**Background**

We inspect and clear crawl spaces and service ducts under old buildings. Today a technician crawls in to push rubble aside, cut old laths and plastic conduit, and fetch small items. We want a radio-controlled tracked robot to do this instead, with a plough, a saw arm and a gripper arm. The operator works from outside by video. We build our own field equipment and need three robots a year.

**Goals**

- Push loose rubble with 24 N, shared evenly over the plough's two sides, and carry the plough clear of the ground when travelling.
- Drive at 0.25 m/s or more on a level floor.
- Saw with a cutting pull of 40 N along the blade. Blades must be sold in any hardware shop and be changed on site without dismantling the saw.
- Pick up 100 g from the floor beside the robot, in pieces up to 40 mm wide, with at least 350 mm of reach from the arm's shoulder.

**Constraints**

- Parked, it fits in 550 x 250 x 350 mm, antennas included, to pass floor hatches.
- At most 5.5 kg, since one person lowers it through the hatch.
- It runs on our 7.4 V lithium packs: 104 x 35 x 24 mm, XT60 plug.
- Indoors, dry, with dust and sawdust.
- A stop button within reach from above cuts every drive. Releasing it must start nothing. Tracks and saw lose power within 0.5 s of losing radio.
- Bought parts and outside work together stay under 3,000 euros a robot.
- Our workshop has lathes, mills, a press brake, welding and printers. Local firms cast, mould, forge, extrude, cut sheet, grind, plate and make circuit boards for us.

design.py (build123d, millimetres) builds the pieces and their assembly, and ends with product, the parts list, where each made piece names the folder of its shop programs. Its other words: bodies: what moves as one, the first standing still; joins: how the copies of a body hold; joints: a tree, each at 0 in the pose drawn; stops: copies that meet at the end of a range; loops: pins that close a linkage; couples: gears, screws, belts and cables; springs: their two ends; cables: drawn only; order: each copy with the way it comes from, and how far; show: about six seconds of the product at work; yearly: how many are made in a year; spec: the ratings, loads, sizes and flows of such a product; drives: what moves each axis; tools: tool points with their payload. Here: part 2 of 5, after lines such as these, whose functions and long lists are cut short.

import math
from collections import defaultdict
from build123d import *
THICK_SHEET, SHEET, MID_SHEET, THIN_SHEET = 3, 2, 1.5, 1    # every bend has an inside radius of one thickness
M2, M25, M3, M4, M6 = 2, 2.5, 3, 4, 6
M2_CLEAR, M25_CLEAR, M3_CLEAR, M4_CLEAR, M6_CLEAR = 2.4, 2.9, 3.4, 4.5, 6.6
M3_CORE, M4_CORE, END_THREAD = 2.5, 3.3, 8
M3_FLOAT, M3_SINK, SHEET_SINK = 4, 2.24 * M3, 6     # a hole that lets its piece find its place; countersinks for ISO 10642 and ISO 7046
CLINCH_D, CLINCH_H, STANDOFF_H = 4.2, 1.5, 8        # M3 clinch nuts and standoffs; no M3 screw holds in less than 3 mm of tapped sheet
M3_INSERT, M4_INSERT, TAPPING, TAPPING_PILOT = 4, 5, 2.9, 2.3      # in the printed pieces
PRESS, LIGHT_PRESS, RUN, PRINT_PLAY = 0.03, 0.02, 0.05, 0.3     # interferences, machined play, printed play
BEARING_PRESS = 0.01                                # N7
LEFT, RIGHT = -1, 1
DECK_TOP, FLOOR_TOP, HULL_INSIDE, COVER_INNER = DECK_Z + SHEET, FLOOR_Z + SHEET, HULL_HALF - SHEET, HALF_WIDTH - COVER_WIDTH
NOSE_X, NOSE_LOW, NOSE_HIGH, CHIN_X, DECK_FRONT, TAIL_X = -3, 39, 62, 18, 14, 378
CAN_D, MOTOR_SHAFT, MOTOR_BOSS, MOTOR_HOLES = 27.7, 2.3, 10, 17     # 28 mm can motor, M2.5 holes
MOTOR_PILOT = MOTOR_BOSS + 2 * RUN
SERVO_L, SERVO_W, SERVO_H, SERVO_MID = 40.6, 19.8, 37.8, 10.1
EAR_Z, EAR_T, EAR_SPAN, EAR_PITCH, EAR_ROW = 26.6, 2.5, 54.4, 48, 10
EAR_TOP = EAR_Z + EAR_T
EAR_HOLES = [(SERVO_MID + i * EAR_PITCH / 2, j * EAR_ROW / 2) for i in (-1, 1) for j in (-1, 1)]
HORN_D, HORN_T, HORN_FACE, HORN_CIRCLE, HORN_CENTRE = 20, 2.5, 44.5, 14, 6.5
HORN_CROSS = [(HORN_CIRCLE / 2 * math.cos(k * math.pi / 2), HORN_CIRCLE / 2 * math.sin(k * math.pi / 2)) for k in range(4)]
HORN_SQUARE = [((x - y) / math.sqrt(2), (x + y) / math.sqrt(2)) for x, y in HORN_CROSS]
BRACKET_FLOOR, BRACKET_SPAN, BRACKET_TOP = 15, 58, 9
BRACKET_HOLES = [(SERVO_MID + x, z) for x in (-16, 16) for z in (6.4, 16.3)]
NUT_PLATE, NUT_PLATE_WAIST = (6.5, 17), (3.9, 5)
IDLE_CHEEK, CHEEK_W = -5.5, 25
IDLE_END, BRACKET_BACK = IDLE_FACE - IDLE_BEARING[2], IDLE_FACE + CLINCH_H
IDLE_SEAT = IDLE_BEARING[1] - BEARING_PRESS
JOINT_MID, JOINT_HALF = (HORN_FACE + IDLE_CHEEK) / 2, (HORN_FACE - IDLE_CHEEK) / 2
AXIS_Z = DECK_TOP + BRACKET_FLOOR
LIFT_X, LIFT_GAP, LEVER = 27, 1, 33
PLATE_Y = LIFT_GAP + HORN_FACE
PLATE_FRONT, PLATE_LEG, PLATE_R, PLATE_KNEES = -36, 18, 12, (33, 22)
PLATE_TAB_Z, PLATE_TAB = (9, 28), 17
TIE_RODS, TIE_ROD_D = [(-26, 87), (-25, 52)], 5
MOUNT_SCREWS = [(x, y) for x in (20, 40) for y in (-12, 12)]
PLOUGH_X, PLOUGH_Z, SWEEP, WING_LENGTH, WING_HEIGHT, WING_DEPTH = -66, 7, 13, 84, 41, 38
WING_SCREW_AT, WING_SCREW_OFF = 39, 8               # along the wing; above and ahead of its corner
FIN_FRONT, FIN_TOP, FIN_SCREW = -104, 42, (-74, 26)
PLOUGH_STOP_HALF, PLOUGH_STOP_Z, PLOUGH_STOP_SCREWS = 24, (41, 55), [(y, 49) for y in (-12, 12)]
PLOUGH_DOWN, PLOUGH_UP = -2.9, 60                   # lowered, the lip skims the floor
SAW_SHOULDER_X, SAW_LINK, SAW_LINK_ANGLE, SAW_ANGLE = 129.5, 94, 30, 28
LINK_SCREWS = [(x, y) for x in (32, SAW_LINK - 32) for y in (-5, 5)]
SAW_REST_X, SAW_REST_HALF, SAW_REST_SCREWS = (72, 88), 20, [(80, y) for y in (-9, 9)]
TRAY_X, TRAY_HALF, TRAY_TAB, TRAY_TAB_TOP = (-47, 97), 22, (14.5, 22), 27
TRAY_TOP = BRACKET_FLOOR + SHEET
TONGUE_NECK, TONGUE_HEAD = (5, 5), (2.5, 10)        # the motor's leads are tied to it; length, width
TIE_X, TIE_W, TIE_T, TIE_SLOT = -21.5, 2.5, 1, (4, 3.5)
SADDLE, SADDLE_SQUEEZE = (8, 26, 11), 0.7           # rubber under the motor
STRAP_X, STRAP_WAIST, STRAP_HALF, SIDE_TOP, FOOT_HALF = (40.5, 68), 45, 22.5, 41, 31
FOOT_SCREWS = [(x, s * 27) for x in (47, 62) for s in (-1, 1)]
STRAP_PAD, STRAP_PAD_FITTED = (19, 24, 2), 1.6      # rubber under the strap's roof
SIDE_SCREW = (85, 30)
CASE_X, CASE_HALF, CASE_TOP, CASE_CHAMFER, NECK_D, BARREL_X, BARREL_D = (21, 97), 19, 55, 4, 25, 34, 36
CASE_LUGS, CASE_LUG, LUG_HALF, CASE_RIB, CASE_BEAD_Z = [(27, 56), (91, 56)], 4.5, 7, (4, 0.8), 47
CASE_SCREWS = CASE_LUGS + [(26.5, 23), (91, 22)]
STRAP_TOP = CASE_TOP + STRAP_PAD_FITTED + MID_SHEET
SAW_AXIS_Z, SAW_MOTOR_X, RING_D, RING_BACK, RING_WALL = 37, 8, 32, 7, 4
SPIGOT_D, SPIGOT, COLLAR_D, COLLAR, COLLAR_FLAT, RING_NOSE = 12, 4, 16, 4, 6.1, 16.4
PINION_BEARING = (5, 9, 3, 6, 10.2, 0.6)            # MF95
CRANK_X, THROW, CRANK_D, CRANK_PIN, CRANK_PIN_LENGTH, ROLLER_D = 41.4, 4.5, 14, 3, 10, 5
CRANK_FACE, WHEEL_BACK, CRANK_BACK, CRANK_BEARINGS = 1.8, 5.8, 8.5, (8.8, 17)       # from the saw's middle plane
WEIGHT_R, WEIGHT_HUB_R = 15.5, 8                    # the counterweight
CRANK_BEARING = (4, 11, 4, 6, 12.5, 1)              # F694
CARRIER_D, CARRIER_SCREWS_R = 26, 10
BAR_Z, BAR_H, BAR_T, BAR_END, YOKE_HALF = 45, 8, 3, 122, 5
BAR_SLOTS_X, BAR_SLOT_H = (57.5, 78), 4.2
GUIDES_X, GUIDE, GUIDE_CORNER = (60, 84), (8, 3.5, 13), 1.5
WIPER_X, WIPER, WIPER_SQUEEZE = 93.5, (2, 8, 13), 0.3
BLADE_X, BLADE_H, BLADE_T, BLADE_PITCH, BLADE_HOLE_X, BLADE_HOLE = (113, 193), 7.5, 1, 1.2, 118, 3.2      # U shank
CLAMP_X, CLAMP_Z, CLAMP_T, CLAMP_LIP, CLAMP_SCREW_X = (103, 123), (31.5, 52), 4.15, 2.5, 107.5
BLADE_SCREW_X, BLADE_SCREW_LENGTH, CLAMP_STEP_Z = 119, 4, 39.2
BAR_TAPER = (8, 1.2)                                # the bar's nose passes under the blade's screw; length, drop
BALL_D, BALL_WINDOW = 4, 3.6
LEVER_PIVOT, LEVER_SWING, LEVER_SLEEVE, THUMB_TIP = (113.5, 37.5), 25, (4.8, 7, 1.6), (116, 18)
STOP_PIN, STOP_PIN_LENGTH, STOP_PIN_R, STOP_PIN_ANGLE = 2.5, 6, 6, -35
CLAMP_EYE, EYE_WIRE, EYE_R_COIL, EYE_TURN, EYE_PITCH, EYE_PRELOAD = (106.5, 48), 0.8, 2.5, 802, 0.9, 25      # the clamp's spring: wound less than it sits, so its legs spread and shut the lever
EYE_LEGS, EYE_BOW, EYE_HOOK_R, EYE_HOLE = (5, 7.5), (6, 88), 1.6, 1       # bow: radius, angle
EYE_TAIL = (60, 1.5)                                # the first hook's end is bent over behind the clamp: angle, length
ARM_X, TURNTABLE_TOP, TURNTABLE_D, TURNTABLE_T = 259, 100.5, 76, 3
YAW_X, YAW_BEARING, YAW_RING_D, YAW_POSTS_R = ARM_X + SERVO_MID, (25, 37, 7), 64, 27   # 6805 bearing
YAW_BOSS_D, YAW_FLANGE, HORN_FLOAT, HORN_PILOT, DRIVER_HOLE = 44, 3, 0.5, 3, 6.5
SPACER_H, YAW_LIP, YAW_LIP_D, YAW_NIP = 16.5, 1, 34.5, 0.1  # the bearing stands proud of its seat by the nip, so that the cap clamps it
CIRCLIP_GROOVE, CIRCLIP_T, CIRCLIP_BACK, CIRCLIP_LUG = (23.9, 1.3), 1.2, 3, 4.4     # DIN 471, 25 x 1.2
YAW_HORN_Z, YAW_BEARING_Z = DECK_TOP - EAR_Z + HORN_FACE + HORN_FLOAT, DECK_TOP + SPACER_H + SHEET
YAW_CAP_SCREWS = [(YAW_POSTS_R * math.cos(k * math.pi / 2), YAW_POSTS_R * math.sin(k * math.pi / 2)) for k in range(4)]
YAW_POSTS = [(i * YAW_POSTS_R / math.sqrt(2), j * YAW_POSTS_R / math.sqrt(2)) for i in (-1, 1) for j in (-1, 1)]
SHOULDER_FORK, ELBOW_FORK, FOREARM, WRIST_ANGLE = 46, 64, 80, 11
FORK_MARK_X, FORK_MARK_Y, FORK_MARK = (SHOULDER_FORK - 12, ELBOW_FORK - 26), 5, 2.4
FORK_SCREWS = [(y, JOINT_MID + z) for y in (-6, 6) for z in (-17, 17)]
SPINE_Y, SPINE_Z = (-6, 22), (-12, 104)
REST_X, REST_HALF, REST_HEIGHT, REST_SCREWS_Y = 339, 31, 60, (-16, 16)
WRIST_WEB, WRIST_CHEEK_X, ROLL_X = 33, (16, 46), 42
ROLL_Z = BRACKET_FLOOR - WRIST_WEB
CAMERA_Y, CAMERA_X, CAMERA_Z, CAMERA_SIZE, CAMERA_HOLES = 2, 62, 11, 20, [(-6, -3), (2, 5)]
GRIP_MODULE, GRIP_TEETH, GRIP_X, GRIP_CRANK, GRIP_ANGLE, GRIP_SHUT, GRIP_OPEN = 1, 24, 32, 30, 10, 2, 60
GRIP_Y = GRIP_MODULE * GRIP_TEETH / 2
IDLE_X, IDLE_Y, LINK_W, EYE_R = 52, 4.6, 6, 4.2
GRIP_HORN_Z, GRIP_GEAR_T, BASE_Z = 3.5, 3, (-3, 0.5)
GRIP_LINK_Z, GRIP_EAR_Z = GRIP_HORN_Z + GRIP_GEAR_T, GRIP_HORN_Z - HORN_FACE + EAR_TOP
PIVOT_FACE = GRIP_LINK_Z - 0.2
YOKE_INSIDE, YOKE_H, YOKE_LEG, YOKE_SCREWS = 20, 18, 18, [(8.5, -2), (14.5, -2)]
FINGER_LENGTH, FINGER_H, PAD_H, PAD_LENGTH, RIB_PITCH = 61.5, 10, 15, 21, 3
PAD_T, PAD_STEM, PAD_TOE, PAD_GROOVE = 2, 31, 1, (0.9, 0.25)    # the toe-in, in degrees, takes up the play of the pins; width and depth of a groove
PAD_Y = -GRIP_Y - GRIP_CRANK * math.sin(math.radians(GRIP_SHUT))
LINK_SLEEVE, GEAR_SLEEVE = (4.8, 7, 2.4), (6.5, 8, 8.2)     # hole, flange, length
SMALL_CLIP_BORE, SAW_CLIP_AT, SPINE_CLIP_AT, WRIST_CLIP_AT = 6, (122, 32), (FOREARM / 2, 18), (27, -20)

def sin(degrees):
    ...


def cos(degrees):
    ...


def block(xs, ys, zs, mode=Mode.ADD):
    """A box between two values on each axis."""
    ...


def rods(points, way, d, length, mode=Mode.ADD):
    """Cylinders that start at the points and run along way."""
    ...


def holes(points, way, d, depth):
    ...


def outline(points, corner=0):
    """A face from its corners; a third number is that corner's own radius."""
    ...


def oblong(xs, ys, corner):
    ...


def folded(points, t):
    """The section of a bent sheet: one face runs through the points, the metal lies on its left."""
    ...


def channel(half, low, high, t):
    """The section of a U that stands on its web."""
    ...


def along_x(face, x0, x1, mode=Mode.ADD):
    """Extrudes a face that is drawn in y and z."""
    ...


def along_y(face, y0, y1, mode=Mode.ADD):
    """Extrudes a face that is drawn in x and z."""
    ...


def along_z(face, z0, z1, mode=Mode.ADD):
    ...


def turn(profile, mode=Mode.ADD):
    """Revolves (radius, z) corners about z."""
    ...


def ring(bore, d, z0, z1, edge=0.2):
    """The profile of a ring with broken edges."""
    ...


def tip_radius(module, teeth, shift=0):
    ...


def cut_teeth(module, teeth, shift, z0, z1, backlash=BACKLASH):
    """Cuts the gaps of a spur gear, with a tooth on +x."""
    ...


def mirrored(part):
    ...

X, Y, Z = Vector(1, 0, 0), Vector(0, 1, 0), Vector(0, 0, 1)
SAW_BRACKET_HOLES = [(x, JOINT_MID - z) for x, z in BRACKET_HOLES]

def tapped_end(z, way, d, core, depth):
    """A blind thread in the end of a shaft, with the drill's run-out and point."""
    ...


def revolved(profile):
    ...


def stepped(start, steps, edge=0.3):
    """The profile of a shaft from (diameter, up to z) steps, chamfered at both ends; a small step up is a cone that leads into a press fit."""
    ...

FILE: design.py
# ---------------------------------------------------------------- servo brackets
def make_servo_bracket():
    """In the servo's frame. It is symmetric about the servo's middle, so that it serves either hand."""
    floor, back, span, bend = -BRACKET_FLOOR, SERVO_L / 2 + 2, BRACKET_SPAN / 2, 2 * SHEET
    with BuildPart() as bracket:
        along_x(folded([(BRACKET_TOP, EAR_Z), (floor, EAR_Z), (floor, BRACKET_BACK), (BRACKET_TOP, BRACKET_BACK)], SHEET), SERVO_MID - span, SERVO_MID + span)
        half = [(back, BRACKET_BACK), (back, BRACKET_BACK + bend + 1), (span, EAR_Z - bend - 8), (span, EAR_Z), (SERVO_L / 2 + 0.3, EAR_Z), (SERVO_L / 2 + 0.3, EAR_Z - bend - 1)]
        along_y(outline([(SERVO_MID + x, z) for x, z in half] + [(SERVO_MID - x, z) for x, z in half[::-1]]), floor, BRACKET_TOP, Mode.INTERSECT)
        fillet(bracket.edges().filter_by(Axis.Z).group_by(Axis.Y)[-1], 2)
        holes([(x, y, EAR_Z) for x, y in EAR_HOLES], -Z, M3_CLEAR, SHEET)
        holes([(0, 0, BRACKET_BACK), (2 * SERVO_MID, 0, BRACKET_BACK)], Z, CLINCH_D, SHEET)
        holes([(x, floor, z) for x, z in BRACKET_HOLES], Y, M3_CLEAR, SHEET)
    return bracket.part


def make_nut_plate():
    """Bonded behind the sheet, it takes both screws of a servo's ear; its waist lets the servo's lead pass."""
    with BuildPart() as plate:
        with BuildSketch():
            RectangleRounded(*NUT_PLATE, 2)
            with GridLocations(NUT_PLATE_WAIST[0] + NUT_PLATE[0], 1, 2, 1):
                RectangleRounded(NUT_PLATE[0], NUT_PLATE_WAIST[1], 0.5, mode=Mode.SUBTRACT)
            with GridLocations(1, EAR_ROW, 1, 2):
                Circle(M3 / 2, mode=Mode.SUBTRACT)
        extrude(amount=THICK_SHEET)
    return plate.part


def horn_holes(pattern, centre=(0, 0), clear=M3_CLEAR, middle=HORN_CENTRE):
    with BuildSketch() as cut:
        with Locations(centre):
            Circle(middle / 2)
            with Locations(*pattern):
                Circle(clear / 2)
    return cut.sketch


# ---------------------------------------------------------------- plough
def make_plough_servo_mount():
    tab, span = LIFT_GAP + EAR_Z, BRACKET_SPAN / 2
    with BuildPart() as mount:
        along_x(channel(tab, 0, BRACKET_FLOOR + BRACKET_TOP, SHEET), -span, span)
        for s in (LEFT, RIGHT):
            block((-SERVO_L / 2 - 0.3, SERVO_L / 2 + 0.3), (s * (tab - 2 * SHEET - 1), s * tab), (0, 30), Mode.SUBTRACT)
        fillet(mount.edges().filter_by(Axis.Y).group_by(Axis.Z)[-1], 2)
        holes([(x - SERVO_MID, -tab, BRACKET_FLOOR + y) for x, y in EAR_HOLES], Y, M3_CLEAR, 2 * tab)
        holes([(x - LIFT_X + SERVO_MID, y, 0) for x, y in MOUNT_SCREWS], Z, M3_CLEAR, SHEET)
    return mount.part


def on_wing(along, behind=0.0):
    """(x, y) of a point on the right wing, measured from the apex along its front face."""
    return (PLOUGH_X + along * sin(SWEEP) + behind * cos(SWEEP), along * cos(SWEEP) - behind * sin(SWEEP))


WING_BACK = Vector(cos(SWEEP), -sin(SWEEP), 0)
WING = Plane((PLOUGH_X, 0, PLOUGH_Z), x_dir=WING_BACK, z_dir=Z)


FOOT_SINK = (*on_wing(WING_SCREW_AT, -WING_SCREW_OFF), PLOUGH_Z - SHEET)


def countersinks(points, way, d):
    """90 degree sinks for M3; way points into the work."""
    with Locations(*[Plane(p, z_dir=way) for p in points]):
        Cone(d / 2, M3_CLEAR / 2, (d - M3_CLEAR) / 2, align=(Align.CENTER, Align.CENTER, Align.MIN), mode=Mode.SUBTRACT)


def wing_holes():
    holes([(*on_wing(WING_SCREW_AT), PLOUGH_Z + WING_SCREW_OFF)], WING_BACK, M3_CLEAR, MID_SHEET + SHEET)
    holes([FOOT_SINK], Z, M3_CLEAR, MID_SHEET + SHEET)


def make_right_plough_plate():
    outside = PLATE_Y + SHEET
    corner = (outside + MID_SHEET * sin(SWEEP)) / cos(SWEEP)
    toe, back = on_wing(corner, MID_SHEET)[0] + 5, PLATE_FRONT + PLATE_LEG
    with BuildPart() as plate:
        with BuildSketch() as side:
            add(outline([(LIFT_X, AXIS_Z + PLATE_R), (PLATE_FRONT, AXIS_Z + PLATE_R, 1), (PLATE_FRONT, PLATE_KNEES[0], 2), (toe, PLATE_TAB_Z[1]), (toe, PLATE_TAB_Z[0]), (toe + 4, PLATE_TAB_Z[0]),
                         (back, PLATE_KNEES[1], 1), (back, AXIS_Z - PLATE_R, 2), (LIFT_X, AXIS_Z - PLATE_R)]))
            with Locations((LIFT_X, AXIS_Z)):
                Circle(PLATE_R)
            with Locations((LIFT_X, AXIS_Z), (LIFT_X - LEVER, AXIS_Z), *TIE_RODS):
                Circle(M3_CLEAR / 2, mode=Mode.SUBTRACT)
            with Locations((LIFT_X - LEVER + 10, AXIS_Z)):
                SlotOverall(11, 6.5, mode=Mode.SUBTRACT)
        along_y(side.sketch, PLATE_Y, outside)
        along_z(folded([(toe, outside), on_wing(corner, MID_SHEET), on_wing(corner - PLATE_TAB, MID_SHEET)], SHEET), *PLATE_TAB_Z)
        foot = folded([(-WING_SCREW_OFF - 5, -SHEET), (MID_SHEET + SHEET, -SHEET), (MID_SHEET + SHEET, 2 * SHEET)], SHEET)
        extrude(WING * (Plane.XZ.offset(PLATE_TAB - corner) * foot), amount=PLATE_TAB - 5, dir=WING.y_dir)
        wing_holes()
        countersinks([FOOT_SINK], Z, SHEET_SINK)
    return plate.part


def make_left_plough_plate():
    return mirrored(make_right_plough_plate())


TIE_ROD = stepped(-PLATE_Y, [(TIE_ROD_D, PLATE_Y)])


def make_tie_rod():
    with BuildPart() as rod:
        turn(TIE_ROD)
        for s in (-1, 1):
            tapped_end(s * PLATE_Y, -s, M3, M3_CORE, END_THREAD)
    return rod.part


def make_plough_stop():
    """With the lip at the floor, the lower tie rod lies on its two ramps, which point at the lift's axis: the push goes into the hull, and not through the servos."""
    (low, top), half, axis = PLOUGH_STOP_Z, PLOUGH_STOP_HALF, Vector(LIFT_X, AXIS_Z)
    rod = axis + (Vector(TIE_RODS[1]) - axis).rotate(Axis.Z, -PLOUGH_DOWN)
    up = (axis - rod).normalized()
    seat = rod + Vector(up.Y, -up.X) * (TIE_ROD_D / 2)
    toe, crest = seat - up * 4, seat + up * ((top - seat.Y) / up.Y)
    with BuildPart() as stop:
        along_z(folded([(toe.X, -half), (NOSE_X, -half), (NOSE_X, half), (toe.X, half)], SHEET), low, top)
        along_y(outline([(NOSE_X, low), (NOSE_X, top), (crest.X, top, 3), (toe.X, toe.Y, 1), (toe.X, low, 2)]), -half, half, Mode.INTERSECT)
        holes([(NOSE_X, y, z) for y, z in PLOUGH_STOP_SCREWS], -X, M3_CLEAR, SHEET)
    return stop.part


def plough_wing(tab):
    """The right wing; with tab, a lug for the fin is bent forward from its inner end."""
    t, lug_z = MID_SHEET, (FIN_SCREW[1] - 8, FIN_SCREW[1] + 8)
    start = 4 if tab else 1.3
    with BuildPart() as piece:
        extrude(WING * (Plane.XZ.offset(-start) * folded([(-2 * t, 0), (t, 0), (t, WING_HEIGHT)], t)), amount=WING_LENGTH - start, dir=WING.y_dir)
        mitre = (t / 2 - WING_DEPTH * sin(SWEEP)) / cos(SWEEP)
        extrude(WING * outline([(-2 * t, start), (-2 * t, WING_LENGTH), (-WING_DEPTH, WING_LENGTH, 1), (-WING_DEPTH, mitre), (-2 * t - 1, 0), (-2 * t - 1, start)]), amount=t, dir=Z)
        if tab:
            corner = (t / 2 + t * sin(SWEEP)) / cos(SWEEP)
            along_z(folded([(FIN_SCREW[0] - 6, t / 2), on_wing(corner, t), on_wing(start + 3, t)], t), *lug_z)
            holes([(FIN_SCREW[0], t / 2, FIN_SCREW[1])], Y, M3_CLEAR, t)
        wing_holes()
    return piece.part


def make_right_plough_wing():
    return plough_wing(True)


def make_left_plough_wing():
    return mirrored(plough_wing(False))


def make_plough_fin():
    t, low, back = MID_SHEET, PLOUGH_Z + MID_SHEET, PLOUGH_X - 2
    with BuildPart() as fin:
        along_x(folded([(-15, low), (t / 2, low), (t / 2, FIN_TOP)], t), FIN_FRONT, back)
        along_z(outline([(FIN_FRONT, 1), (FIN_FRONT, -4), (FIN_FRONT + 4, -15, 2), (back, -9, 1), (back, 1)]), low, FIN_TOP, Mode.INTERSECT)
        fillet(fin.edges().filter_by(Axis.Y).group_by(Axis.Z)[-1], 1)
        holes([(FIN_SCREW[0], -t / 2, FIN_SCREW[1])], Y, M3_CLEAR, t)
    return fin.part


# ---------------------------------------------------------------- saw arm
def make_saw_cheek():
    with BuildPart() as cheek:
        with BuildSketch():
            with Locations((SAW_LINK / 2, 0)):
                SlotCenterToCenter(SAW_LINK, CHEEK_W)
            add(horn_holes(HORN_CROSS), mode=Mode.SUBTRACT)
            with Locations((SAW_LINK, 0)):
                Circle(IDLE_SEAT / 2, mode=Mode.SUBTRACT)
            with Locations(*LINK_SCREWS):
                Circle(M3_CLEAR / 2, mode=Mode.SUBTRACT)
        extrude(amount=SHEET)
    return cheek.part


def make_saw_link_web():
    with BuildPart() as web:
        along_x(channel(JOINT_HALF, -CHEEK_W / 2, 10, SHEET), LINK_SCREWS[0][0] - 5, LINK_SCREWS[-1][0] + 5)
        holes([(x, -JOINT_HALF, z) for x, z in LINK_SCREWS], Y, CLINCH_D, 2 * JOINT_HALF)
        holes([(SAW_LINK / 2, 0, -CHEEK_W / 2)], Z, 20, SHEET)
    return web.part


def make_saw_rest():
    """The link lies on it while the saw cuts, so that the pull of the blade and the head's weight go into the deck."""
    (front, back), half = SAW_REST_X, SAW_REST_HALF
    under_link = lambda x: AXIS_Z + ((SAW_SHOULDER_X - x) * sin(SAW_LINK_ANGLE) - CHEEK_W / 2) / cos(SAW_LINK_ANGLE)
    with BuildPart() as rest:
        along_x(channel(half, DECK_TOP, under_link(front), SHEET), front, back)
        along_y(outline([(front, DECK_TOP), (back, DECK_TOP), (back, under_link(back), 1), (front, under_link(front), 1)]), -half, half, Mode.INTERSECT)
        holes([(x, y, DECK_TOP) for x, y in SAW_REST_SCREWS], Z, M3_CLEAR, SHEET)
    return rest.part


def make_saw_tray():
    (back, front), flat, relief, ear = TRAY_X, TRAY_HALF - 2 * SHEET - 1, SHEET, FOOT_HALF - TRAY_HALF
    neck, end = back - TONGUE_NECK[0], back - TONGUE_NECK[0] - TONGUE_HEAD[0]
    half = [(end, TONGUE_HEAD[1] / 2), (neck, TONGUE_HEAD[1] / 2), (neck, TONGUE_NECK[1] / 2), (back, TONGUE_NECK[1] / 2), (back, TRAY_HALF), (STRAP_X[0] - ear, TRAY_HALF), (STRAP_X[0], FOOT_HALF),
            (STRAP_X[1], FOOT_HALF), (front, TRAY_HALF)]
    with BuildPart() as tray:
        along_z(outline(half + [(x, -y) for x, y in half[::-1]], 1), BRACKET_FLOOR, TRAY_TOP)
        for s in (-1, 1):
            block((TRAY_TAB[0] - relief, TRAY_TAB[1] + relief), (s * flat, s * TRAY_HALF), (BRACKET_FLOOR, TRAY_TOP), Mode.SUBTRACT)
            block((TIE_X - TIE_SLOT[0] / 2, TIE_X + TIE_SLOT[0] / 2), (s * CAN_D / 2, s * (CAN_D / 2 + TIE_SLOT[1])), (BRACKET_FLOOR, TRAY_TOP), Mode.SUBTRACT)
        along_x(channel(TRAY_HALF, BRACKET_FLOOR, TRAY_TAB_TOP, SHEET), *TRAY_TAB)
        holes([(x, y, BRACKET_FLOOR) for x, y in SAW_BRACKET_HOLES], Z, CLINCH_D, SHEET)
        holes([(x, y, BRACKET_FLOOR) for x, y in FOOT_SCREWS], Z, M3_CLEAR, SHEET)
    return tray.part


def make_motor_saddle():
    length, width, height = SADDLE
    with BuildPart() as saddle:
        with BuildSketch():
            add(oblong((-width / 2, width / 2), (0, height), 1))
            with Locations((0, SAW_AXIS_Z - TRAY_TOP + SADDLE_SQUEEZE)):
                Circle(CAN_D / 2, mode=Mode.SUBTRACT)
        extrude(amount=length)
    return saddle.part


def make_saw_strap():
    """It comes down over the saw and its side plates, with half a millimetre to spare on each side."""
    t, top, foot = MID_SHEET, STRAP_TOP, TRAY_TOP + 2 * MID_SHEET
    with BuildPart() as strap:
        along_x(folded([(FOOT_HALF, foot), (STRAP_HALF, foot), (STRAP_HALF, top), (-STRAP_HALF, top), (-STRAP_HALF, foot), (-FOOT_HALF, foot)], t), *STRAP_X)
        block((STRAP_X[0], STRAP_WAIST), (-STRAP_HALF, STRAP_HALF), (SIDE_TOP, top), Mode.SUBTRACT)
        holes([(x, y, foot) for x, y in FOOT_SCREWS], -Z, M3_FLOAT, t)
    return strap.part


def make_strap_pad():
    with BuildPart() as pad:
        with BuildSketch():
            RectangleRounded(*STRAP_PAD[:2], 2)
        extrude(amount=STRAP_PAD[2])
    return pad.part


def make_left_saw_plate():
    """It is screwed to the housing first; the holes in its foot let it follow the housing's width."""
    t, notch = MID_SHEET, TRAY_TOP + 2 * MID_SHEET + 1
    with BuildPart() as plate:
        along_x(folded([(CASE_HALF, SIDE_TOP), (CASE_HALF, TRAY_TOP), (FOOT_HALF, TRAY_TOP)], t), *STRAP_X)
        along_y(outline([(STRAP_X[1], SIDE_TOP), (STRAP_X[1], notch), (STRAP_X[1] + t, notch), (STRAP_X[1] + t, TRAY_TOP + 0.3), (TRAY_X[1], TRAY_TOP + 0.3), (TRAY_X[1], SIDE_TOP, 1)]), CASE_HALF, CASE_HALF + t)
        holes([(x, y, TRAY_TOP) for x, y in FOOT_SCREWS if y > 0], Z, M3_FLOAT, t)
        holes([(SIDE_SCREW[0], CASE_HALF, SIDE_SCREW[1])], Y, M4_CLEAR, t)
    return plate.part


def make_right_saw_plate():
    return mirrored(make_left_saw_plate())


NECK_X, COLLAR_X, NOSE_END = SAW_MOTOR_X + RING_WALL + 0.5, SAW_MOTOR_X + RING_WALL + SPIGOT, SAW_MOTOR_X + RING_NOSE
CARRIER_Z = (CRANK_BEARINGS[0] + CRANK_BEARING[5], CRANK_BEARINGS[1] - CRANK_BEARING[5])
CARRIER_SCREWS = [(CARRIER_SCREWS_R * sin(a), CARRIER_SCREWS_R * cos(a)) for a in (0, 120, 240)]        # up, back
COLLAR_ROOM = COLLAR_D / 2 + 0.2


def collar_pocket():
    half = COLLAR_FLAT + 1.6
    return oblong((COLLAR_X - RUN / 2, COLLAR_X + COLLAR + RUN / 2), (SAW_AXIS_Z - half, SAW_AXIS_Z + half), 1.6)


def guide_pocket(x):
    half = GUIDE[2] / 2 + RUN
    return oblong((x - RUN, x + GUIDE[0] + RUN), (BAR_Z - half, BAR_Z + half), GUIDE_CORNER)


def saw_housing(s):
    """One half of the gear housing, on the side s of the saw's middle plane. Its seats are milled after printing, in one set-up."""
    side, c, (back, front), (rib, proud) = lambda a, b: sorted((s * a, s * b)), CASE_CHAMFER, CASE_X, CASE_RIB
    at = lambda x, z, y=0: (x, s * y, z)
    section = lambda low, up: outline([(0, low), (s * CASE_HALF, low), (s * CASE_HALF, CASE_TOP - c - 2 + up, 2), (s * (CASE_HALF - c), CASE_TOP + up, 2), (0, CASE_TOP + up)])
    with BuildPart() as half:
        rods([at(back, SAW_AXIS_Z)], X, BARREL_D - 0.2, BARREL_X - back)
        fillet(half.edges().sort_by(Axis.X)[0], 2)
        rods([at(NECK_X, SAW_AXIS_Z)], X, NECK_D, back - NECK_X)
        block((BARREL_X, front), side(0, CASE_HALF), (TRAY_TOP, CASE_TOP))
        if s < 0:
            rods([at(CRANK_X, SAW_AXIS_Z)], s * Y, CARRIER_D + 4, CASE_HALF)
        along_x(section(TRAY_TOP, 0), NECK_X, front, Mode.INTERSECT)
        along_x(section(SIDE_TOP, proud), front - rib, front)
        block((STRAP_WAIST, front - rib), side(CASE_HALF - 0.5, CASE_HALF), (CASE_BEAD_Z - 0.5, CASE_BEAD_Z + 0.5), Mode.SUBTRACT)
        rods([at(x, z) for x, z in CASE_LUGS], s * Y, 2 * CASE_LUG, LUG_HALF + 2 * (s < 0))
        along_y(outline([(CASE_LUGS[0][0], CASE_TOP - 3), (CASE_LUGS[0][0], CASE_LUGS[0][1] + CASE_LUG - 1), (STRAP_WAIST - 2, CASE_TOP - 0.5), (STRAP_WAIST - 2, CASE_TOP - 3)]), *side(0, 2))
        block((back, SAW_BRACKET_HOLES[-1][0] + 4), side(0, CASE_HALF), (TRAY_TOP, TRAY_TOP + CLINCH_H + 1), Mode.SUBTRACT)     # clears the tray's nuts
        # Motor ring: the halves pinch its spigot before and behind the collar; screw heads; then the pinion
        holes([at(NECK_X, SAW_AXIS_Z)], X, SPIGOT_D, NOSE_END - NECK_X)
        along_y(collar_pocket(), *side(0, COLLAR_ROOM), Mode.SUBTRACT)
        block((NECK_X, NECK_X + 2.3), side(0, 2.6), (SAW_AXIS_Z - 11.1, SAW_AXIS_Z + 11.1), Mode.SUBTRACT)
        holes([at(NOSE_END, SAW_AXIS_Z)], X, SPIGOT_D + 2 * PRINT_PLAY, CRANK_X - THROW - NOSE_END)
        # Yoke, bar, guides, wiper, a grease room and a pocket that saves weight
        sweep = THROW + YOKE_HALF + 1
        block((CRANK_X - sweep, CRANK_X + sweep), side(0, CRANK_FACE + 0.1), (SAW_AXIS_Z - sweep - 1, BAR_Z + BAR_H / 2 + 1), Mode.SUBTRACT)
        block((CRANK_X, front), side(0, BAR_T / 2 + 0.6), (BAR_Z - BAR_H / 2 - 0.6, BAR_Z + BAR_H / 2 + 0.6), Mode.SUBTRACT)
        for x in GUIDES_X:
            along_y(guide_pocket(x), *side(0, GUIDE[1]), Mode.SUBTRACT)
        block((WIPER_X, WIPER_X + WIPER[0]), side(0, WIPER[1] / 2), (BAR_Z - WIPER[2] / 2, BAR_Z + WIPER[2] / 2), Mode.SUBTRACT)
        along_y(oblong((71, 81), (38, 52), 2), *side(0, 13), Mode.SUBTRACT)
        along_y(oblong((60, 79), (20, 35.5), 2), *side(0, CASE_HALF - 3), Mode.SUBTRACT)
        holes([at(*SIDE_SCREW, CASE_HALF)], -s * Y, M4_INSERT, 10)
        if s < 0:                                   # this half takes the crank and its carrier
            screws = [(CRANK_X - x, SAW_AXIS_Z + z) for z, x in CARRIER_SCREWS]
            for d, depth in ((2 * WEIGHT_R + 1, CRANK_BACK + 0.5), (CARRIER_D, CARRIER_Z[1]), (CRANK_BEARING[4] + 0.5, CRANK_BEARINGS[1] + PRINT_PLAY), (9, CASE_HALF)):
                holes([at(CRANK_X, SAW_AXIS_Z)], s * Y, d, depth)
            holes([at(x, z, CARRIER_Z[1]) for x, z in screws], s * Y, M3_CLEAR, CASE_HALF)
            countersinks([at(x, z, CASE_HALF) for x, z in screws], -s * Y, M3_SINK)
            holes([at(x, z) for x, z in CASE_SCREWS], s * Y, TAPPING_PILOT, 10)
        else:
            along_y(oblong((43, 57), (20, 39), 2), *side(5, CASE_HALF), Mode.SUBTRACT)
            holes([at(x, z) for x, z in CASE_SCREWS], s * Y, M3_CLEAR, CASE_HALF)
            holes([at(x, z, 5) for x, z in CASE_SCREWS], s * Y, 6.2, CASE_HALF)
    return half.part


def make_saw_housing():
    return saw_housing(-1)


def make_saw_housing_lid():
    return saw_housing(1)


SPIGOT_R, NOSE_BORE = (SPIGOT_D + PRESS) / 2, PINION_BEARING[1] - BEARING_PRESS
MOTOR_RING = [(CAN_D / 2 + 0.1, -RING_BACK), (RING_D / 2 - 0.3, -RING_BACK), (RING_D / 2, 0.3 - RING_BACK), (RING_D / 2, RING_WALL - 0.5), (RING_D / 2 - 0.5, RING_WALL), (SPIGOT_R, RING_WALL),
              (SPIGOT_R, RING_WALL + SPIGOT), (COLLAR_D / 2, RING_WALL + SPIGOT), (COLLAR_D / 2, RING_WALL + SPIGOT + COLLAR), (SPIGOT_R, RING_WALL + SPIGOT + COLLAR),
              (SPIGOT_R, RING_NOSE - 0.3), (SPIGOT_R - 0.3, RING_NOSE), (NOSE_BORE / 2 + 0.2, RING_NOSE), (NOSE_BORE / 2, RING_NOSE - 0.2), (NOSE_BORE / 2, 2.7),
              (MOTOR_PILOT / 2, 2.7), (MOTOR_PILOT / 2, 0), (CAN_D / 2 + 0.1, 0)]


def make_saw_motor_ring():
    """Centres the motor, and carries the pinion's bearing in its nose."""
    with BuildPart() as piece:
        turn(MOTOR_RING)
        for s in (-1, 1):
            block((-COLLAR_D, COLLAR_D), (s * COLLAR_FLAT, s * COLLAR_D), (RING_WALL + SPIGOT, RING_WALL + SPIGOT + COLLAR), Mode.SUBTRACT)
        holes([(0, s * MOTOR_HOLES / 2, 0) for s in (-1, 1)], Z, M25_CLEAR, RING_WALL)
    return piece.part


CLIP_Z, CLIP_D, CLIP_W = CRANK_BEARINGS[1], 3.2, 0.7        # DIN 6799 3.2 groove
SEAT_R, SHOULDER_R, JOURNAL_R = (CRANK_D + PRESS) / 2, CRANK_BEARING[3] / 2 - 0.2, CRANK_BEARING[0] / 2
CRANK = [(0, CRANK_FACE), (SEAT_R - 0.3, CRANK_FACE), (SEAT_R, CRANK_FACE + 0.3), (SEAT_R, WHEEL_BACK), (WEIGHT_R, WHEEL_BACK), (WEIGHT_R, CRANK_BACK), (SHOULDER_R, CRANK_BACK), (SHOULDER_R, CRANK_BEARINGS[0]),
         (JOURNAL_R, CRANK_BEARINGS[0]), (JOURNAL_R, CLIP_Z), (CLIP_D / 2, CLIP_Z), (CLIP_D / 2, CLIP_Z + CLIP_W), (JOURNAL_R, CLIP_Z + CLIP_W),
         (JOURNAL_R, CLIP_Z + 1.5), (JOURNAL_R - 0.3, CLIP_Z + 1.8), (0, CLIP_Z + 1.8)]
CRANK_ROLLER = ring(CRANK_PIN + RUN, ROLLER_D, 0, BAR_T, 0.1)
CRANK_CARRIER = ring(CRANK_BEARING[1] - BEARING_PRESS, CARRIER_D - RUN, *CARRIER_Z, 0.3)


def counterweight_outline():
    with BuildSketch() as weight:
        Circle(WEIGHT_R)
        Rectangle(2 * WEIGHT_R, 2 * WEIGHT_R, align=(Align.MIN, Align.CENTER), mode=Mode.SUBTRACT)
        Circle(WEIGHT_HUB_R)
        fillet([v for v in weight.vertices() if abs(abs(v.Y) - WEIGHT_HUB_R) < 0.01], 3.5)
    return weight.face()


def make_saw_crank():
    """The half disc opposite the pin balances a third of what goes to and fro."""
    with BuildPart() as crank:
        turn(CRANK)
        with BuildSketch() as scrap:
            Rectangle(2 * WEIGHT_R, 3 * WEIGHT_R, align=(Align.MIN, Align.CENTER))
            add(counterweight_outline(), mode=Mode.SUBTRACT)
        along_z(scrap.sketch, WHEEL_BACK, CRANK_BACK, Mode.SUBTRACT)
        holes([(THROW, 0, CRANK_FACE)], Z, CRANK_PIN - LIGHT_PRESS, CRANK_BACK - CRANK_FACE)
    return crank.part


def make_crank_carrier():
    """Both crank bearings stand in its one reamed bore, their flanges on its faces."""
    with BuildPart() as carrier:
        turn(CRANK_CARRIER)
        holes([(x, y, CARRIER_Z[0]) for x, y in CARRIER_SCREWS], Z, M3, CARRIER_Z[1] - CARRIER_Z[0])
    return carrier.part


def make_crank_roller():
    return revolved(CRANK_ROLLER)


def saw_bar_outline():
    back, front, low, top = CRANK_X - YOKE_HALF, CRANK_X + YOKE_HALF, SAW_AXIS_Z - THROW - YOKE_HALF - 0.5, BAR_Z + BAR_H / 2
    return outline([(back, low, 4), (front, low, 4), (front, top - BAR_H, 2.5), (BAR_END, top - BAR_H, 1), (BAR_END, top - BAR_TAPER[1], 1), (BAR_END - BAR_TAPER[0], top, 5), (back, top, 3)])


def yoke_slot():
    with BuildSketch() as slot:
        with Locations((CRANK_X, SAW_AXIS_Z)):
            SlotCenterToCenter(2 * THROW + 0.4, ROLLER_D + 2 * RUN, rotation=90)
    return slot.face()


def bar_slot(x):
    with BuildSketch() as slot:
        with Locations((x, BAR_Z)):
            SlotOverall(BAR_SLOTS_X[1] - BAR_SLOTS_X[0] - 3, BAR_SLOT_H)
    return slot.face()


def make_saw_bar():
    with BuildPart() as bar:
        with BuildSketch():
            add(saw_bar_outline())
            add([yoke_slot(), *map(bar_slot, BAR_SLOTS_X)], mode=Mode.SUBTRACT)
            with Locations((CLAMP_SCREW_X, BAR_Z)):
                Circle(M3 / 2, mode=Mode.SUBTRACT)
        extrude(amount=BAR_T)
    return bar.part


GUIDE_GROOVE = (BAR_H + 2 * RUN, BAR_T / 2 + RUN)


def make_bar_guide():
    length, depth, height = GUIDE
    with BuildPart() as guide:
        along_z(oblong((0, length), (-height / 2, height / 2), GUIDE_CORNER), -depth, 0)
        block((0, length), (-GUIDE_GROOVE[0] / 2, GUIDE_GROOVE[0] / 2), (-GUIDE_GROOVE[1], 0), Mode.SUBTRACT)
    return guide.part


def make_felt_wiper():
    with BuildPart() as wiper:
        with BuildSketch():
            Rectangle(*WIPER[1:])
            Rectangle(BAR_T - 2 * WIPER_SQUEEZE, BAR_H - 2 * WIPER_SQUEEZE, mode=Mode.SUBTRACT)
        extrude(amount=WIPER[0])
    return wiper.part


# The blade's clamp, in side view; z = 0 is the bar's near face, and the blade, the ball and the lever lie at negative z.
# A set screw on the shank's back presses its other edge onto the wall of the groove, and so carries the cut without play.
# The lever keeps a ball in the blade's hole as a catch. With the screw slack and the lever pressed back, the blade pulls out.
def about_pivot(radius, angle):
    return LEVER_PIVOT[0] + radius * cos(angle), LEVER_PIVOT[1] + radius * sin(angle)

BLADE_GROOVE, BAR_GROOVE = (BLADE_H + 0.2, BLADE_T + RUN), BAR_H + RUN
BLADE_BACK = BAR_Z + BLADE_H / 2
BALL_Z = -BLADE_T - math.sqrt(BALL_D ** 2 - BLADE_HOLE ** 2) / 2
LEVER_Z = BALL_Z - BALL_D / 2
BALL_LIFT = (BALL_D - math.sqrt(BALL_D ** 2 - BALL_WINDOW ** 2)) / 2
BALL_ARM = Vector(BLADE_HOLE_X, BAR_Z) - Vector(LEVER_PIVOT)
WINDOW_AT, STOP_PIN_AT = tuple(Vector(LEVER_PIVOT) + BALL_ARM.rotate(Axis.Z, LEVER_SWING))[:2], about_pivot(STOP_PIN_R, STOP_PIN_ANGLE)
EYE_Z = -CLAMP_T - 2.3                              # the spring's first turn passes over the screw's head
EYE_HOOKS = (CLAMP_LIP - EYE_Z - EYE_HOOK_R, EYE_PITCH * EYE_TURN / 360 + 0.6)      # their straight ends


def clamp_spring_legs():
    """Each from its tip to the eye: the first goes through the clamp, the second, with its bow, hooks into the lever."""
    (x, y), r, (bow_r, bow), hook = CLAMP_EYE, EYE_R_COIL, EYE_BOW, EYE_HOOK_R
    on_coil = lambda a: Vector(x - r * sin(a), y + r * cos(a), EYE_Z - EYE_PITCH * a / 360)
    leaving, ending = (Vector(-cos(a), -sin(a)) for a in (EYE_TURN, EYE_TURN + bow))
    knee, bow_start = on_coil(0) + X * EYE_LEGS[0], on_coil(EYE_TURN) + leaving * EYE_LEGS[1]
    bow_end = bow_start + Z.cross(leaving - ending) * bow_r
    first, last = knee + (X + Z) * hook, bow_end + (ending + Z) * hook
    with BuildLine() as straight:
        Line(first + Z * EYE_HOOKS[0], first)
        TangentArc(first, knee, tangent=-Z)
        Line(knee, on_coil(0))
    with BuildLine() as bowed:
        Line(last + Z * EYE_HOOKS[1], last)
        TangentArc(last, bow_end, tangent=-Z)
        TangentArc(bow_end, bow_start, tangent=-ending)
        Line(bow_start, on_coil(EYE_TURN))
    return (straight.wire(), bowed.wire()), (first + Z * EYE_HOOKS[0], last + Z * EYE_HOOKS[1])


EYE_PATHS, EYE_TIPS = clamp_spring_legs()
EYE_TAIL_LENGTH = EYE_HOOK_R * math.radians(EYE_TAIL[0]) + EYE_TAIL[1]


def clamp_spring_tail(bent):
    with BuildLine(Plane(EYE_TIPS[0], x_dir=X, z_dir=-Y)) as tail:
        if bent:
            bend = JernArc((0, 0), (0, 1), EYE_HOOK_R, EYE_TAIL[0])
            PolarLine(bend @ 1, EYE_TAIL[1], 90 + EYE_TAIL[0])
        else:
            Line((0, 0), (0, EYE_TAIL_LENGTH))
    return tail.wire()


def make_clamp_spring(bent=True):
    """Its tail goes through the clamp straight, and is then bent over. Held upright so, it presses its other hook into the lever."""
    coils = Plane((*CLAMP_EYE, EYE_Z), x_dir=Y, z_dir=-Z) * Helix(EYE_PITCH, EYE_PITCH * EYE_TURN / 360, EYE_R_COIL, lefthand=True)
    with BuildPart() as spring:
        with BuildSketch(Plane(coils @ 0, z_dir=X)):
            Circle(EYE_WIRE / 2)
        sweep(path=coils, is_frenet=True)
        for tip, path in (*zip(EYE_TIPS, EYE_PATHS), (EYE_TIPS[0], clamp_spring_tail(bent))):
            with BuildSketch(Plane(tip, z_dir=Z)):
                Circle(EYE_WIRE / 2)
            sweep(path=path)
    return spring.part


def blade_clamp_outline():
    (back, front), (low, top) = CLAMP_X, CLAMP_Z
    return outline([(back, low + 7, 2), (back + 7, low, 2), (front, low, 3), (front, top, 2), (back, top, 2)])


def clamp_groove(back, low, height, corner):
    return oblong((back, CLAMP_X[1] + 5), (low, low + height), corner)


def clamp_grooves():
    """For the bar, and for the blade, whose end meets the end of its groove."""
    return clamp_groove(CLAMP_X[0] - 5, BAR_Z - BAR_GROOVE / 2, BAR_GROOVE, 0), clamp_groove(BLADE_X[0] - RUN, BLADE_BACK - BLADE_H, BLADE_GROOVE[0], 1.5)


def make_blade_clamp():
    with BuildPart() as clamp:
        along_z(blade_clamp_outline(), -CLAMP_T, CLAMP_LIP)
        for groove, floor in zip(clamp_grooves(), (0, -BLADE_GROOVE[1])):
            along_z(groove, floor, CLAMP_LIP, Mode.SUBTRACT)
        block(CLAMP_X, (CLAMP_Z[0], CLAMP_STEP_Z), (0, CLAMP_LIP), Mode.SUBTRACT)      # saves weight
        for d, past in ((M3, 1), (M3_CORE, 2)):
            holes([(BLADE_SCREW_X, CLAMP_Z[1], -BLADE_T / 2)], -Y, d, CLAMP_Z[1] - BLADE_BACK + past)
        for (x, y), d in (((CLAMP_SCREW_X, BAR_Z), M3_CLEAR), ((BLADE_HOLE_X, BAR_Z), BALL_D + 2 * RUN), (LEVER_PIVOT, M3), (STOP_PIN_AT, STOP_PIN - LIGHT_PRESS), (tuple(EYE_TIPS[0])[:2], EYE_HOLE)):
            holes([(x, y, -CLAMP_T)], Z, d, CLAMP_T + CLAMP_LIP)
    return clamp.part


def make_thumb_lever():
    (x, y), (tip_x, tip_y), hook, play = LEVER_PIVOT, THUMB_TIP, EYE_TIPS[1], 0.1
    short = math.degrees(play / STOP_PIN_R)
    with BuildPart() as lever:
        with BuildSketch():
            add(outline([(x - 2.5, y + 11.8, 3), (x + 5.5, y + 11.8, 4), (x + 9.3, y + 5, 6), (x + 8.5, y - 6, 10), (tip_x + 3.6, tip_y, 3.5), (tip_x - 4.4, tip_y + 1, 3.5), (x - 3, y - 8.5, 6),
                         (hook.X - 2.6, hook.Y - 0.3, 2), (x - 3.5, y + 3.5, 6)]))
            with BuildLine(mode=Mode.PRIVATE) as swing:
                CenterArc(LEVER_PIVOT, STOP_PIN_R, STOP_PIN_ANGLE + short, LEVER_SWING - 2 * short)
            SlotArc(swing.edge(), STOP_PIN + 2 * play, mode=Mode.SUBTRACT)
            for spot, d in ((LEVER_PIVOT, LEVER_SLEEVE[0]), (WINDOW_AT, BALL_WINDOW), ((hook.X, hook.Y), EYE_HOLE)):
                with Locations(spot):
                    Circle(d / 2, mode=Mode.SUBTRACT)
        extrude(amount=MID_SHEET)
    return lever.part


def make_lever_sleeve():
    return revolved(sleeve_profile(*LEVER_SLEEVE))


# ---------------------------------------------------------------- gripper arm
YAW_SEAT = YAW_BEARING[2] - YAW_NIP
RING_T, RING_BORE, HUB_D = YAW_SEAT + YAW_LIP, YAW_BEARING[1] - LIGHT_PRESS, YAW_BEARING[0] + LIGHT_PRESS / 2     # seats N7 and m5
BEARING_RING = [(RING_BORE / 2 + 0.5, 0), (YAW_RING_D / 2 - 0.5, 0), (YAW_RING_D / 2, 0.5), (YAW_RING_D / 2, YAW_FLANGE), (YAW_BOSS_D / 2, YAW_FLANGE), (YAW_BOSS_D / 2, RING_T - 0.5),
                (YAW_BOSS_D / 2 - 0.5, RING_T), (YAW_LIP_D / 2, RING_T), (YAW_LIP_D / 2, YAW_SEAT), (RING_BORE / 2, YAW_SEAT), (RING_BORE / 2, 0.5)]
HUB_DEPTH, COLLAR_DEPTH, PILOT_R = TURNTABLE_TOP - YAW_HORN_Z + HORN_PILOT, TURNTABLE_TOP - YAW_BEARING_Z - YAW_BEARING[2], (HORN_D + RUN) / 2
GROOVE_DEPTH = COLLAR_DEPTH + YAW_BEARING[2] + CIRCLIP_T
HUB_GROOVE = [(HUB_D / 2, -GROOVE_DEPTH), (CIRCLIP_GROOVE[0] / 2, -GROOVE_DEPTH), (CIRCLIP_GROOVE[0] / 2, CIRCLIP_GROOVE[1] - GROOVE_DEPTH), (HUB_D / 2, CIRCLIP_GROOVE[1] - GROOVE_DEPTH)]
TURNTABLE = [(HORN_CENTRE / 2, HORN_PILOT - HUB_DEPTH), (PILOT_R, HORN_PILOT - HUB_DEPTH), (PILOT_R, 0.3 - HUB_DEPTH), (PILOT_R + 0.3, -HUB_DEPTH), (HUB_D / 2 - 0.5, -HUB_DEPTH), (HUB_D / 2, 0.5 - HUB_DEPTH),
             *HUB_GROOVE, (HUB_D / 2, -COLLAR_DEPTH), (14, -COLLAR_DEPTH), (14, -TURNTABLE_T),
             (TURNTABLE_D / 2, -TURNTABLE_T), (TURNTABLE_D / 2, -0.5), (TURNTABLE_D / 2 - 0.5, 0), (10.5, 0), (10.5, -TURNTABLE_T), (HORN_CENTRE / 2, -TURNTABLE_T)]
TURNTABLE_HOLES = [(x - SERVO_MID, JOINT_MID - z) for x, z in BRACKET_HOLES]


def make_bearing_ring():
    """Its lip lies over the bearing's outer ring. It floats on its screws until the servo's spline has centred it."""
    with BuildPart() as piece:
        turn(BEARING_RING)
        for spots, d in ((YAW_POSTS, M3_FLOAT), (YAW_CAP_SCREWS, M3)):
            holes([(x, y, 0) for x, y in spots], Z, d, YAW_FLANGE)
    return piece.part


def make_bearing_cap():
    """Clamps the bearing's outer ring against the lip."""
    with BuildPart() as cap:
        with BuildSketch():
            add(outline([(YAW_RING_D / 2 * cos(45 * k), YAW_RING_D / 2 * sin(45 * k)) for k in range(8)], 5))
            for spots, d in (([(0, 0)], YAW_LIP_D), (YAW_POSTS, M3_FLOAT), (YAW_CAP_SCREWS, M3_CLEAR)):
                with Locations(*spots):
                    Circle(d / 2, mode=Mode.SUBTRACT)
        extrude(amount=SHEET)
    return cap.part


def make_turntable():
    with BuildPart() as table:
        turn(TURNTABLE)
        holes([(x, y, 0) for x, y in HORN_CROSS], -Z, M3_CLEAR, HUB_DEPTH)
        holes([(x, y, 0) for x, y in TURNTABLE_HOLES], -Z, M3, TURNTABLE_T)
        holes([(x, y, 0) for x, y in YAW_POSTS], -Z, DRIVER_HOLE, TURNTABLE_T)      # for the ring's screws
    return table.part


def fork(length, web_holes, mark_x):
    """A U about a servo, in that servo's frame, with its web at x = length."""
    low, high, r = IDLE_CHEEK - SHEET, HORN_FACE + SHEET, CHEEK_W / 2
    with BuildPart() as piece:
        along_y(folded([(-r, low), (length, low), (length, high), (-r, high)], SHEET), -r, r)
        with BuildSketch() as side:
            with Locations((length, 0)):
                SlotCenterToCenter(2 * length, CHEEK_W)
        along_z(side.sketch, low, high, Mode.INTERSECT)
        along_z(horn_holes(HORN_CROSS), HORN_FACE, high, Mode.SUBTRACT)
        holes([(0, 0, low)], Z, IDLE_SEAT, SHEET)
        holes([(length, y, z) for y, z in FORK_SCREWS], -X, web_holes, SHEET)
        holes([(mark_x, s * FORK_MARK_Y, low) for s in (-1, 1)], Z, FORK_MARK, high - low)
    return piece.part


def make_shoulder_fork():
    return fork(SHOULDER_FORK, CLINCH_D, FORK_MARK_X[0])


def make_elbow_fork():
    return fork(ELBOW_FORK, M3_CLEAR, FORK_MARK_X[1])


def make_forearm_spine():
    """x runs up the forearm from the elbow, y is the robot's."""
    with BuildPart() as spine:
        with BuildSketch():
            add(oblong(SPINE_Z, SPINE_Y, 3))
            with Locations(*[(u, JOINT_MID - z) for x, z in BRACKET_HOLES for u in (x, FOREARM - x)], SPINE_CLIP_AT):
                Circle(M3 / 2, mode=Mode.SUBTRACT)
            with Locations(*[(u, sum(SPINE_Y) / 2) for u in (SERVO_MID, FOREARM / 2, FOREARM - SERVO_MID)]):
                Circle(5, mode=Mode.SUBTRACT)
            with Locations((SPINE_Z[1] - 7, sum(SPINE_Y) / 2)):
                with GridLocations(1, 8, 1, 3):
                    Circle(M3_CLEAR / 2, mode=Mode.SUBTRACT)
        extrude(amount=THICK_SHEET)
    return spine.part


def make_arm_rest():
    """Keeps the parked arm from swinging round. Without power the arm's weight lies on the turntable."""
    r = CHEEK_W / 2
    with BuildPart() as rest:
        along_x(channel(REST_HALF, 0, REST_HEIGHT, SHEET), -r, r)
        with BuildSketch() as side:
            SlotCenterToCenter(2 * (REST_HEIGHT - r), CHEEK_W, rotation=90)
            add(horn_holes(HORN_SQUARE, (0, REST_HEIGHT - r)), mode=Mode.SUBTRACT)
            with Locations((0, REST_HEIGHT - 36)):
                with GridLocations(10, 1, 2, 1):
                    Circle(M3_CLEAR / 2, mode=Mode.SUBTRACT)
        along_y(side.sketch, -REST_HALF, REST_HALF, Mode.INTERSECT)
        holes([(0, y, 0) for y in REST_SCREWS_Y], Z, M3_CLEAR, SHEET)
    return rest.part


def make_wrist_fork():
    """x runs along the gripper from the wrist axis, y to the left, z up."""
    (back, front), low, r, bend, half = WRIST_CHEEK_X, -WRIST_WEB, CHEEK_W / 2, 2 * SHEET, JOINT_HALF + SHEET
    tab_x, span = ROLL_X + EAR_TOP + SHEET, BRACKET_SPAN / 2
    with BuildPart() as piece:
        along_x(channel(half, low, r, SHEET), -r, front)
        with BuildSketch() as side:
            Circle(r)
            add(outline([(r * cos(54), r * sin(54)), (front, low + 11, 2), (front, low), (back, low), (back, low + bend + 1), (r * cos(228), r * sin(228))]))
        along_y(side.sketch, -half, half, Mode.INTERSECT)
        along_y(horn_holes(HORN_SQUARE), JOINT_HALF, half, Mode.SUBTRACT)
        holes([(0, -half, 0)], Y, IDLE_SEAT, SHEET)
        holes([(WRIST_CLIP_AT[0], -half, WRIST_CLIP_AT[1])], Y, CLINCH_D, SHEET)
        root = half - bend - 1                      # the tongue that carries the roll servo
        with BuildSketch() as tongue:
            add(outline([(front, -root), (front + 3, -root), (tab_x - 12, -span), (tab_x - bend - 1, -span), (tab_x - bend - 1, span), (tab_x - 12, span), (front + 3, root), (front, root)]))
        along_z(tongue.sketch, low, low + SHEET)
        for s in (-1, 1):
            along_y(folded([(tab_x - bend - 1, low), (tab_x, low), (tab_x, ROLL_Z + BRACKET_TOP)], SHEET), *sorted((s * (SERVO_L / 2 + 0.3), s * span)))
        holes([(tab_x, x - SERVO_MID, ROLL_Z + y) for x, y in EAR_HOLES], -X, M3_CLEAR, SHEET)
        with BuildSketch() as slots:
            with Locations((front - 3, 0)):
                with GridLocations(1, 16, 1, 2):
                    SlotOverall(34, 6)
        along_z(slots.sketch, low, low + SHEET, Mode.SUBTRACT)
    return piece.part


CAMERA_FEET = [(ROLL_X + z, SERVO_MID - x) for x, z in BRACKET_HOLES if x > SERVO_MID]


def make_camera_bracket():
    low, wall, back, bend = ROLL_Z + BRACKET_FLOOR, CAMERA_Y + 14, ROLL_X - 1, 2 * SHEET
    top = CAMERA_Z + CAMERA_SIZE / 2
    with BuildPart() as bracket:
        along_x(folded([(-21, low), (wall, low), (wall, top)], SHEET), back, CAMERA_X - bend - 1)
        block((back, CAMERA_X + 1), (-21, -8), (low, low + SHEET))
        along_z(folded([(CAMERA_X, CAMERA_Y - CAMERA_SIZE / 2), (CAMERA_X, wall), (back, wall)], SHEET), low + bend + 2, top)
        holes([(x, y, low) for x, y in CAMERA_FEET], Z, CLINCH_D, SHEET)
        holes([(CAMERA_X, CAMERA_Y + y, CAMERA_Z + z) for y, z in CAMERA_HOLES], -X, M2_CLEAR, SHEET)
    return bracket.part


# ---------------------------------------------------------------- gripper
def make_gripper_yoke():
    half = YOKE_INSIDE + SHEET
    with BuildPart() as yoke:
        along_z(folded([(YOKE_LEG, half), (0, half), (0, -half), (YOKE_LEG, -half)], SHEET), -YOKE_H / 2, YOKE_H / 2)
        fillet(yoke.edges().filter_by(Axis.Y).group_by(Axis.X)[-1], 2)
        along_x(horn_holes(HORN_SQUARE), 0, SHEET, Mode.SUBTRACT)
        holes([(x, -half, z) for x, z in YOKE_SCREWS], Y, M3_CLEAR, 2 * half)
    return yoke.part


GRIP_EARS = [(GRIP_X - y, x - GRIP_Y) for x, y in EAR_HOLES]
BASE_PIVOTS = [(GRIP_X, GRIP_Y, BASE_Z[1]), (IDLE_X, IDLE_Y, PIVOT_FACE), (IDLE_X, -IDLE_Y, PIVOT_FACE)]


def make_gripper_base():
    root, post = YOKE_SCREWS[0][0] - 3.5, SERVO_W / 2
    ends = [SERVO_MID - GRIP_Y + s * (SERVO_L / 2 + d) for s in (-1, 1) for d in (0.3, 7.5)]
    with BuildPart() as base:
        half = lambda y: [(root, math.copysign(YOKE_INSIDE, y)), (YOKE_LEG + 1, math.copysign(YOKE_INSIDE, y)), (GRIP_X - post, y), (GRIP_X + post, y), (IDLE_X - 3, math.copysign(9, y), 2), (IDLE_X + 4.4, math.copysign(9, y), 4)]
        along_z(outline(half(ends[1]) + half(ends[3])[::-1]), *BASE_Z)
        block((root, YOKE_LEG), (-YOKE_INSIDE, YOKE_INSIDE), (YOKE_SCREWS[0][1] - 4, YOKE_SCREWS[0][1] + 4))
        for ys in (ends[:2], ends[2:]):
            block((GRIP_X - post, GRIP_X + post), ys, (GRIP_EAR_Z, BASE_Z[0]))
        rods([(IDLE_X, s * IDLE_Y, BASE_Z[1]) for s in (-1, 1)], Z, 8, PIVOT_FACE - BASE_Z[1])
        rods([(GRIP_X, GRIP_Y, BASE_Z[0])], -Z, 8, 2.7)
        holes([(GRIP_X, -GRIP_Y, BASE_Z[0])], Z, 19, BASE_Z[1] - BASE_Z[0])
        holes(BASE_PIVOTS, -Z, M3_INSERT, 14)
        holes([(x, y, GRIP_EAR_Z) for x, y in GRIP_EARS], Z, TAPPING_PILOT, BASE_Z[1] - GRIP_EAR_Z)
        for s in (-1, 1):
            holes([(x, s * YOKE_INSIDE, z) for x, z in YOKE_SCREWS], -s * Y, TAPPING_PILOT, 10)
    return base.part


GRIP_GEAR_D, IDLE_GEAR_T = 2 * tip_radius(GRIP_MODULE, GRIP_TEETH), GRIP_LINK_Z - BASE_Z[1] - 0.2
DRIVE_GEAR, IDLE_GEAR = ring(HORN_CENTRE, GRIP_GEAR_D, -GRIP_GEAR_T, 0), ring(GEAR_SLEEVE[0], GRIP_GEAR_D, -IDLE_GEAR_T, 0)
GRIP_BACKLASH, HALF_TOOTH = 0.1, 180 / GRIP_TEETH
DRIVE_GEAR_HOLES = [(x * cos(GRIP_ANGLE) + y * sin(GRIP_ANGLE), y * cos(GRIP_ANGLE) - x * sin(GRIP_ANGLE)) for x, y in HORN_SQUARE]
IDLE_TURN = GRIP_ANGLE - HALF_TOOTH
IDLE_GEAR_HOLES = [(x * cos(IDLE_TURN) - y * sin(IDLE_TURN), y * cos(IDLE_TURN) + x * sin(IDLE_TURN)) for x, y in HORN_SQUARE]


def grip_gear(profile, t, spots, d):
    with BuildPart() as gear:
        turn(profile)
        cut_teeth(GRIP_MODULE, GRIP_TEETH, 0, -t, 0, GRIP_BACKLASH)
        holes([(x, y, 0) for x, y in spots], -Z, d, t)
    return gear.part


def make_gripper_drive_gear():
    return grip_gear(DRIVE_GEAR, GRIP_GEAR_T, DRIVE_GEAR_HOLES, M3_CLEAR)


def make_gripper_idle_gear():
    return grip_gear(IDLE_GEAR, IDLE_GEAR_T, IDLE_GEAR_HOLES, M3)


def grip_link(hub):
    with BuildPart() as link:
        with BuildSketch():
            with Locations((GRIP_CRANK / 2, 0)):
                Rectangle(GRIP_CRANK, LINK_W)
            Circle(11 if hub else EYE_R)
            with Locations((GRIP_CRANK, 0)):
                Circle(EYE_R)
                Circle(LINK_SLEEVE[0] / 2, mode=Mode.SUBTRACT)
            if hub:
                add(horn_holes(HORN_SQUARE, middle=GEAR_SLEEVE[0] + 0.5), mode=Mode.SUBTRACT)    # clear of the idle gear's sleeve
            else:
                Circle(LINK_SLEEVE[0] / 2, mode=Mode.SUBTRACT)
        extrude(amount=SHEET)
    return link.part


def make_gripper_crank():
    return grip_link(True)


def make_gripper_link():
    return grip_link(False)


PAD_PLANE = Plane((FINGER_LENGTH, PAD_Y + PAD_T, 0), x_dir=(cos(PAD_TOE), -sin(PAD_TOE), 0), z_dir=(-sin(PAD_TOE), -cos(PAD_TOE), 0))
PAD_GROOVES_X = [-k * RIB_PITCH for k in range(1, int(PAD_STEM / RIB_PITCH))]


def pad_spade():
    return outline([(-PAD_LENGTH, -PAD_H / 2, 2), (0, -PAD_H / 2, 7), (0, PAD_H / 2, 7), (-PAD_LENGTH, PAD_H / 2, 2)])
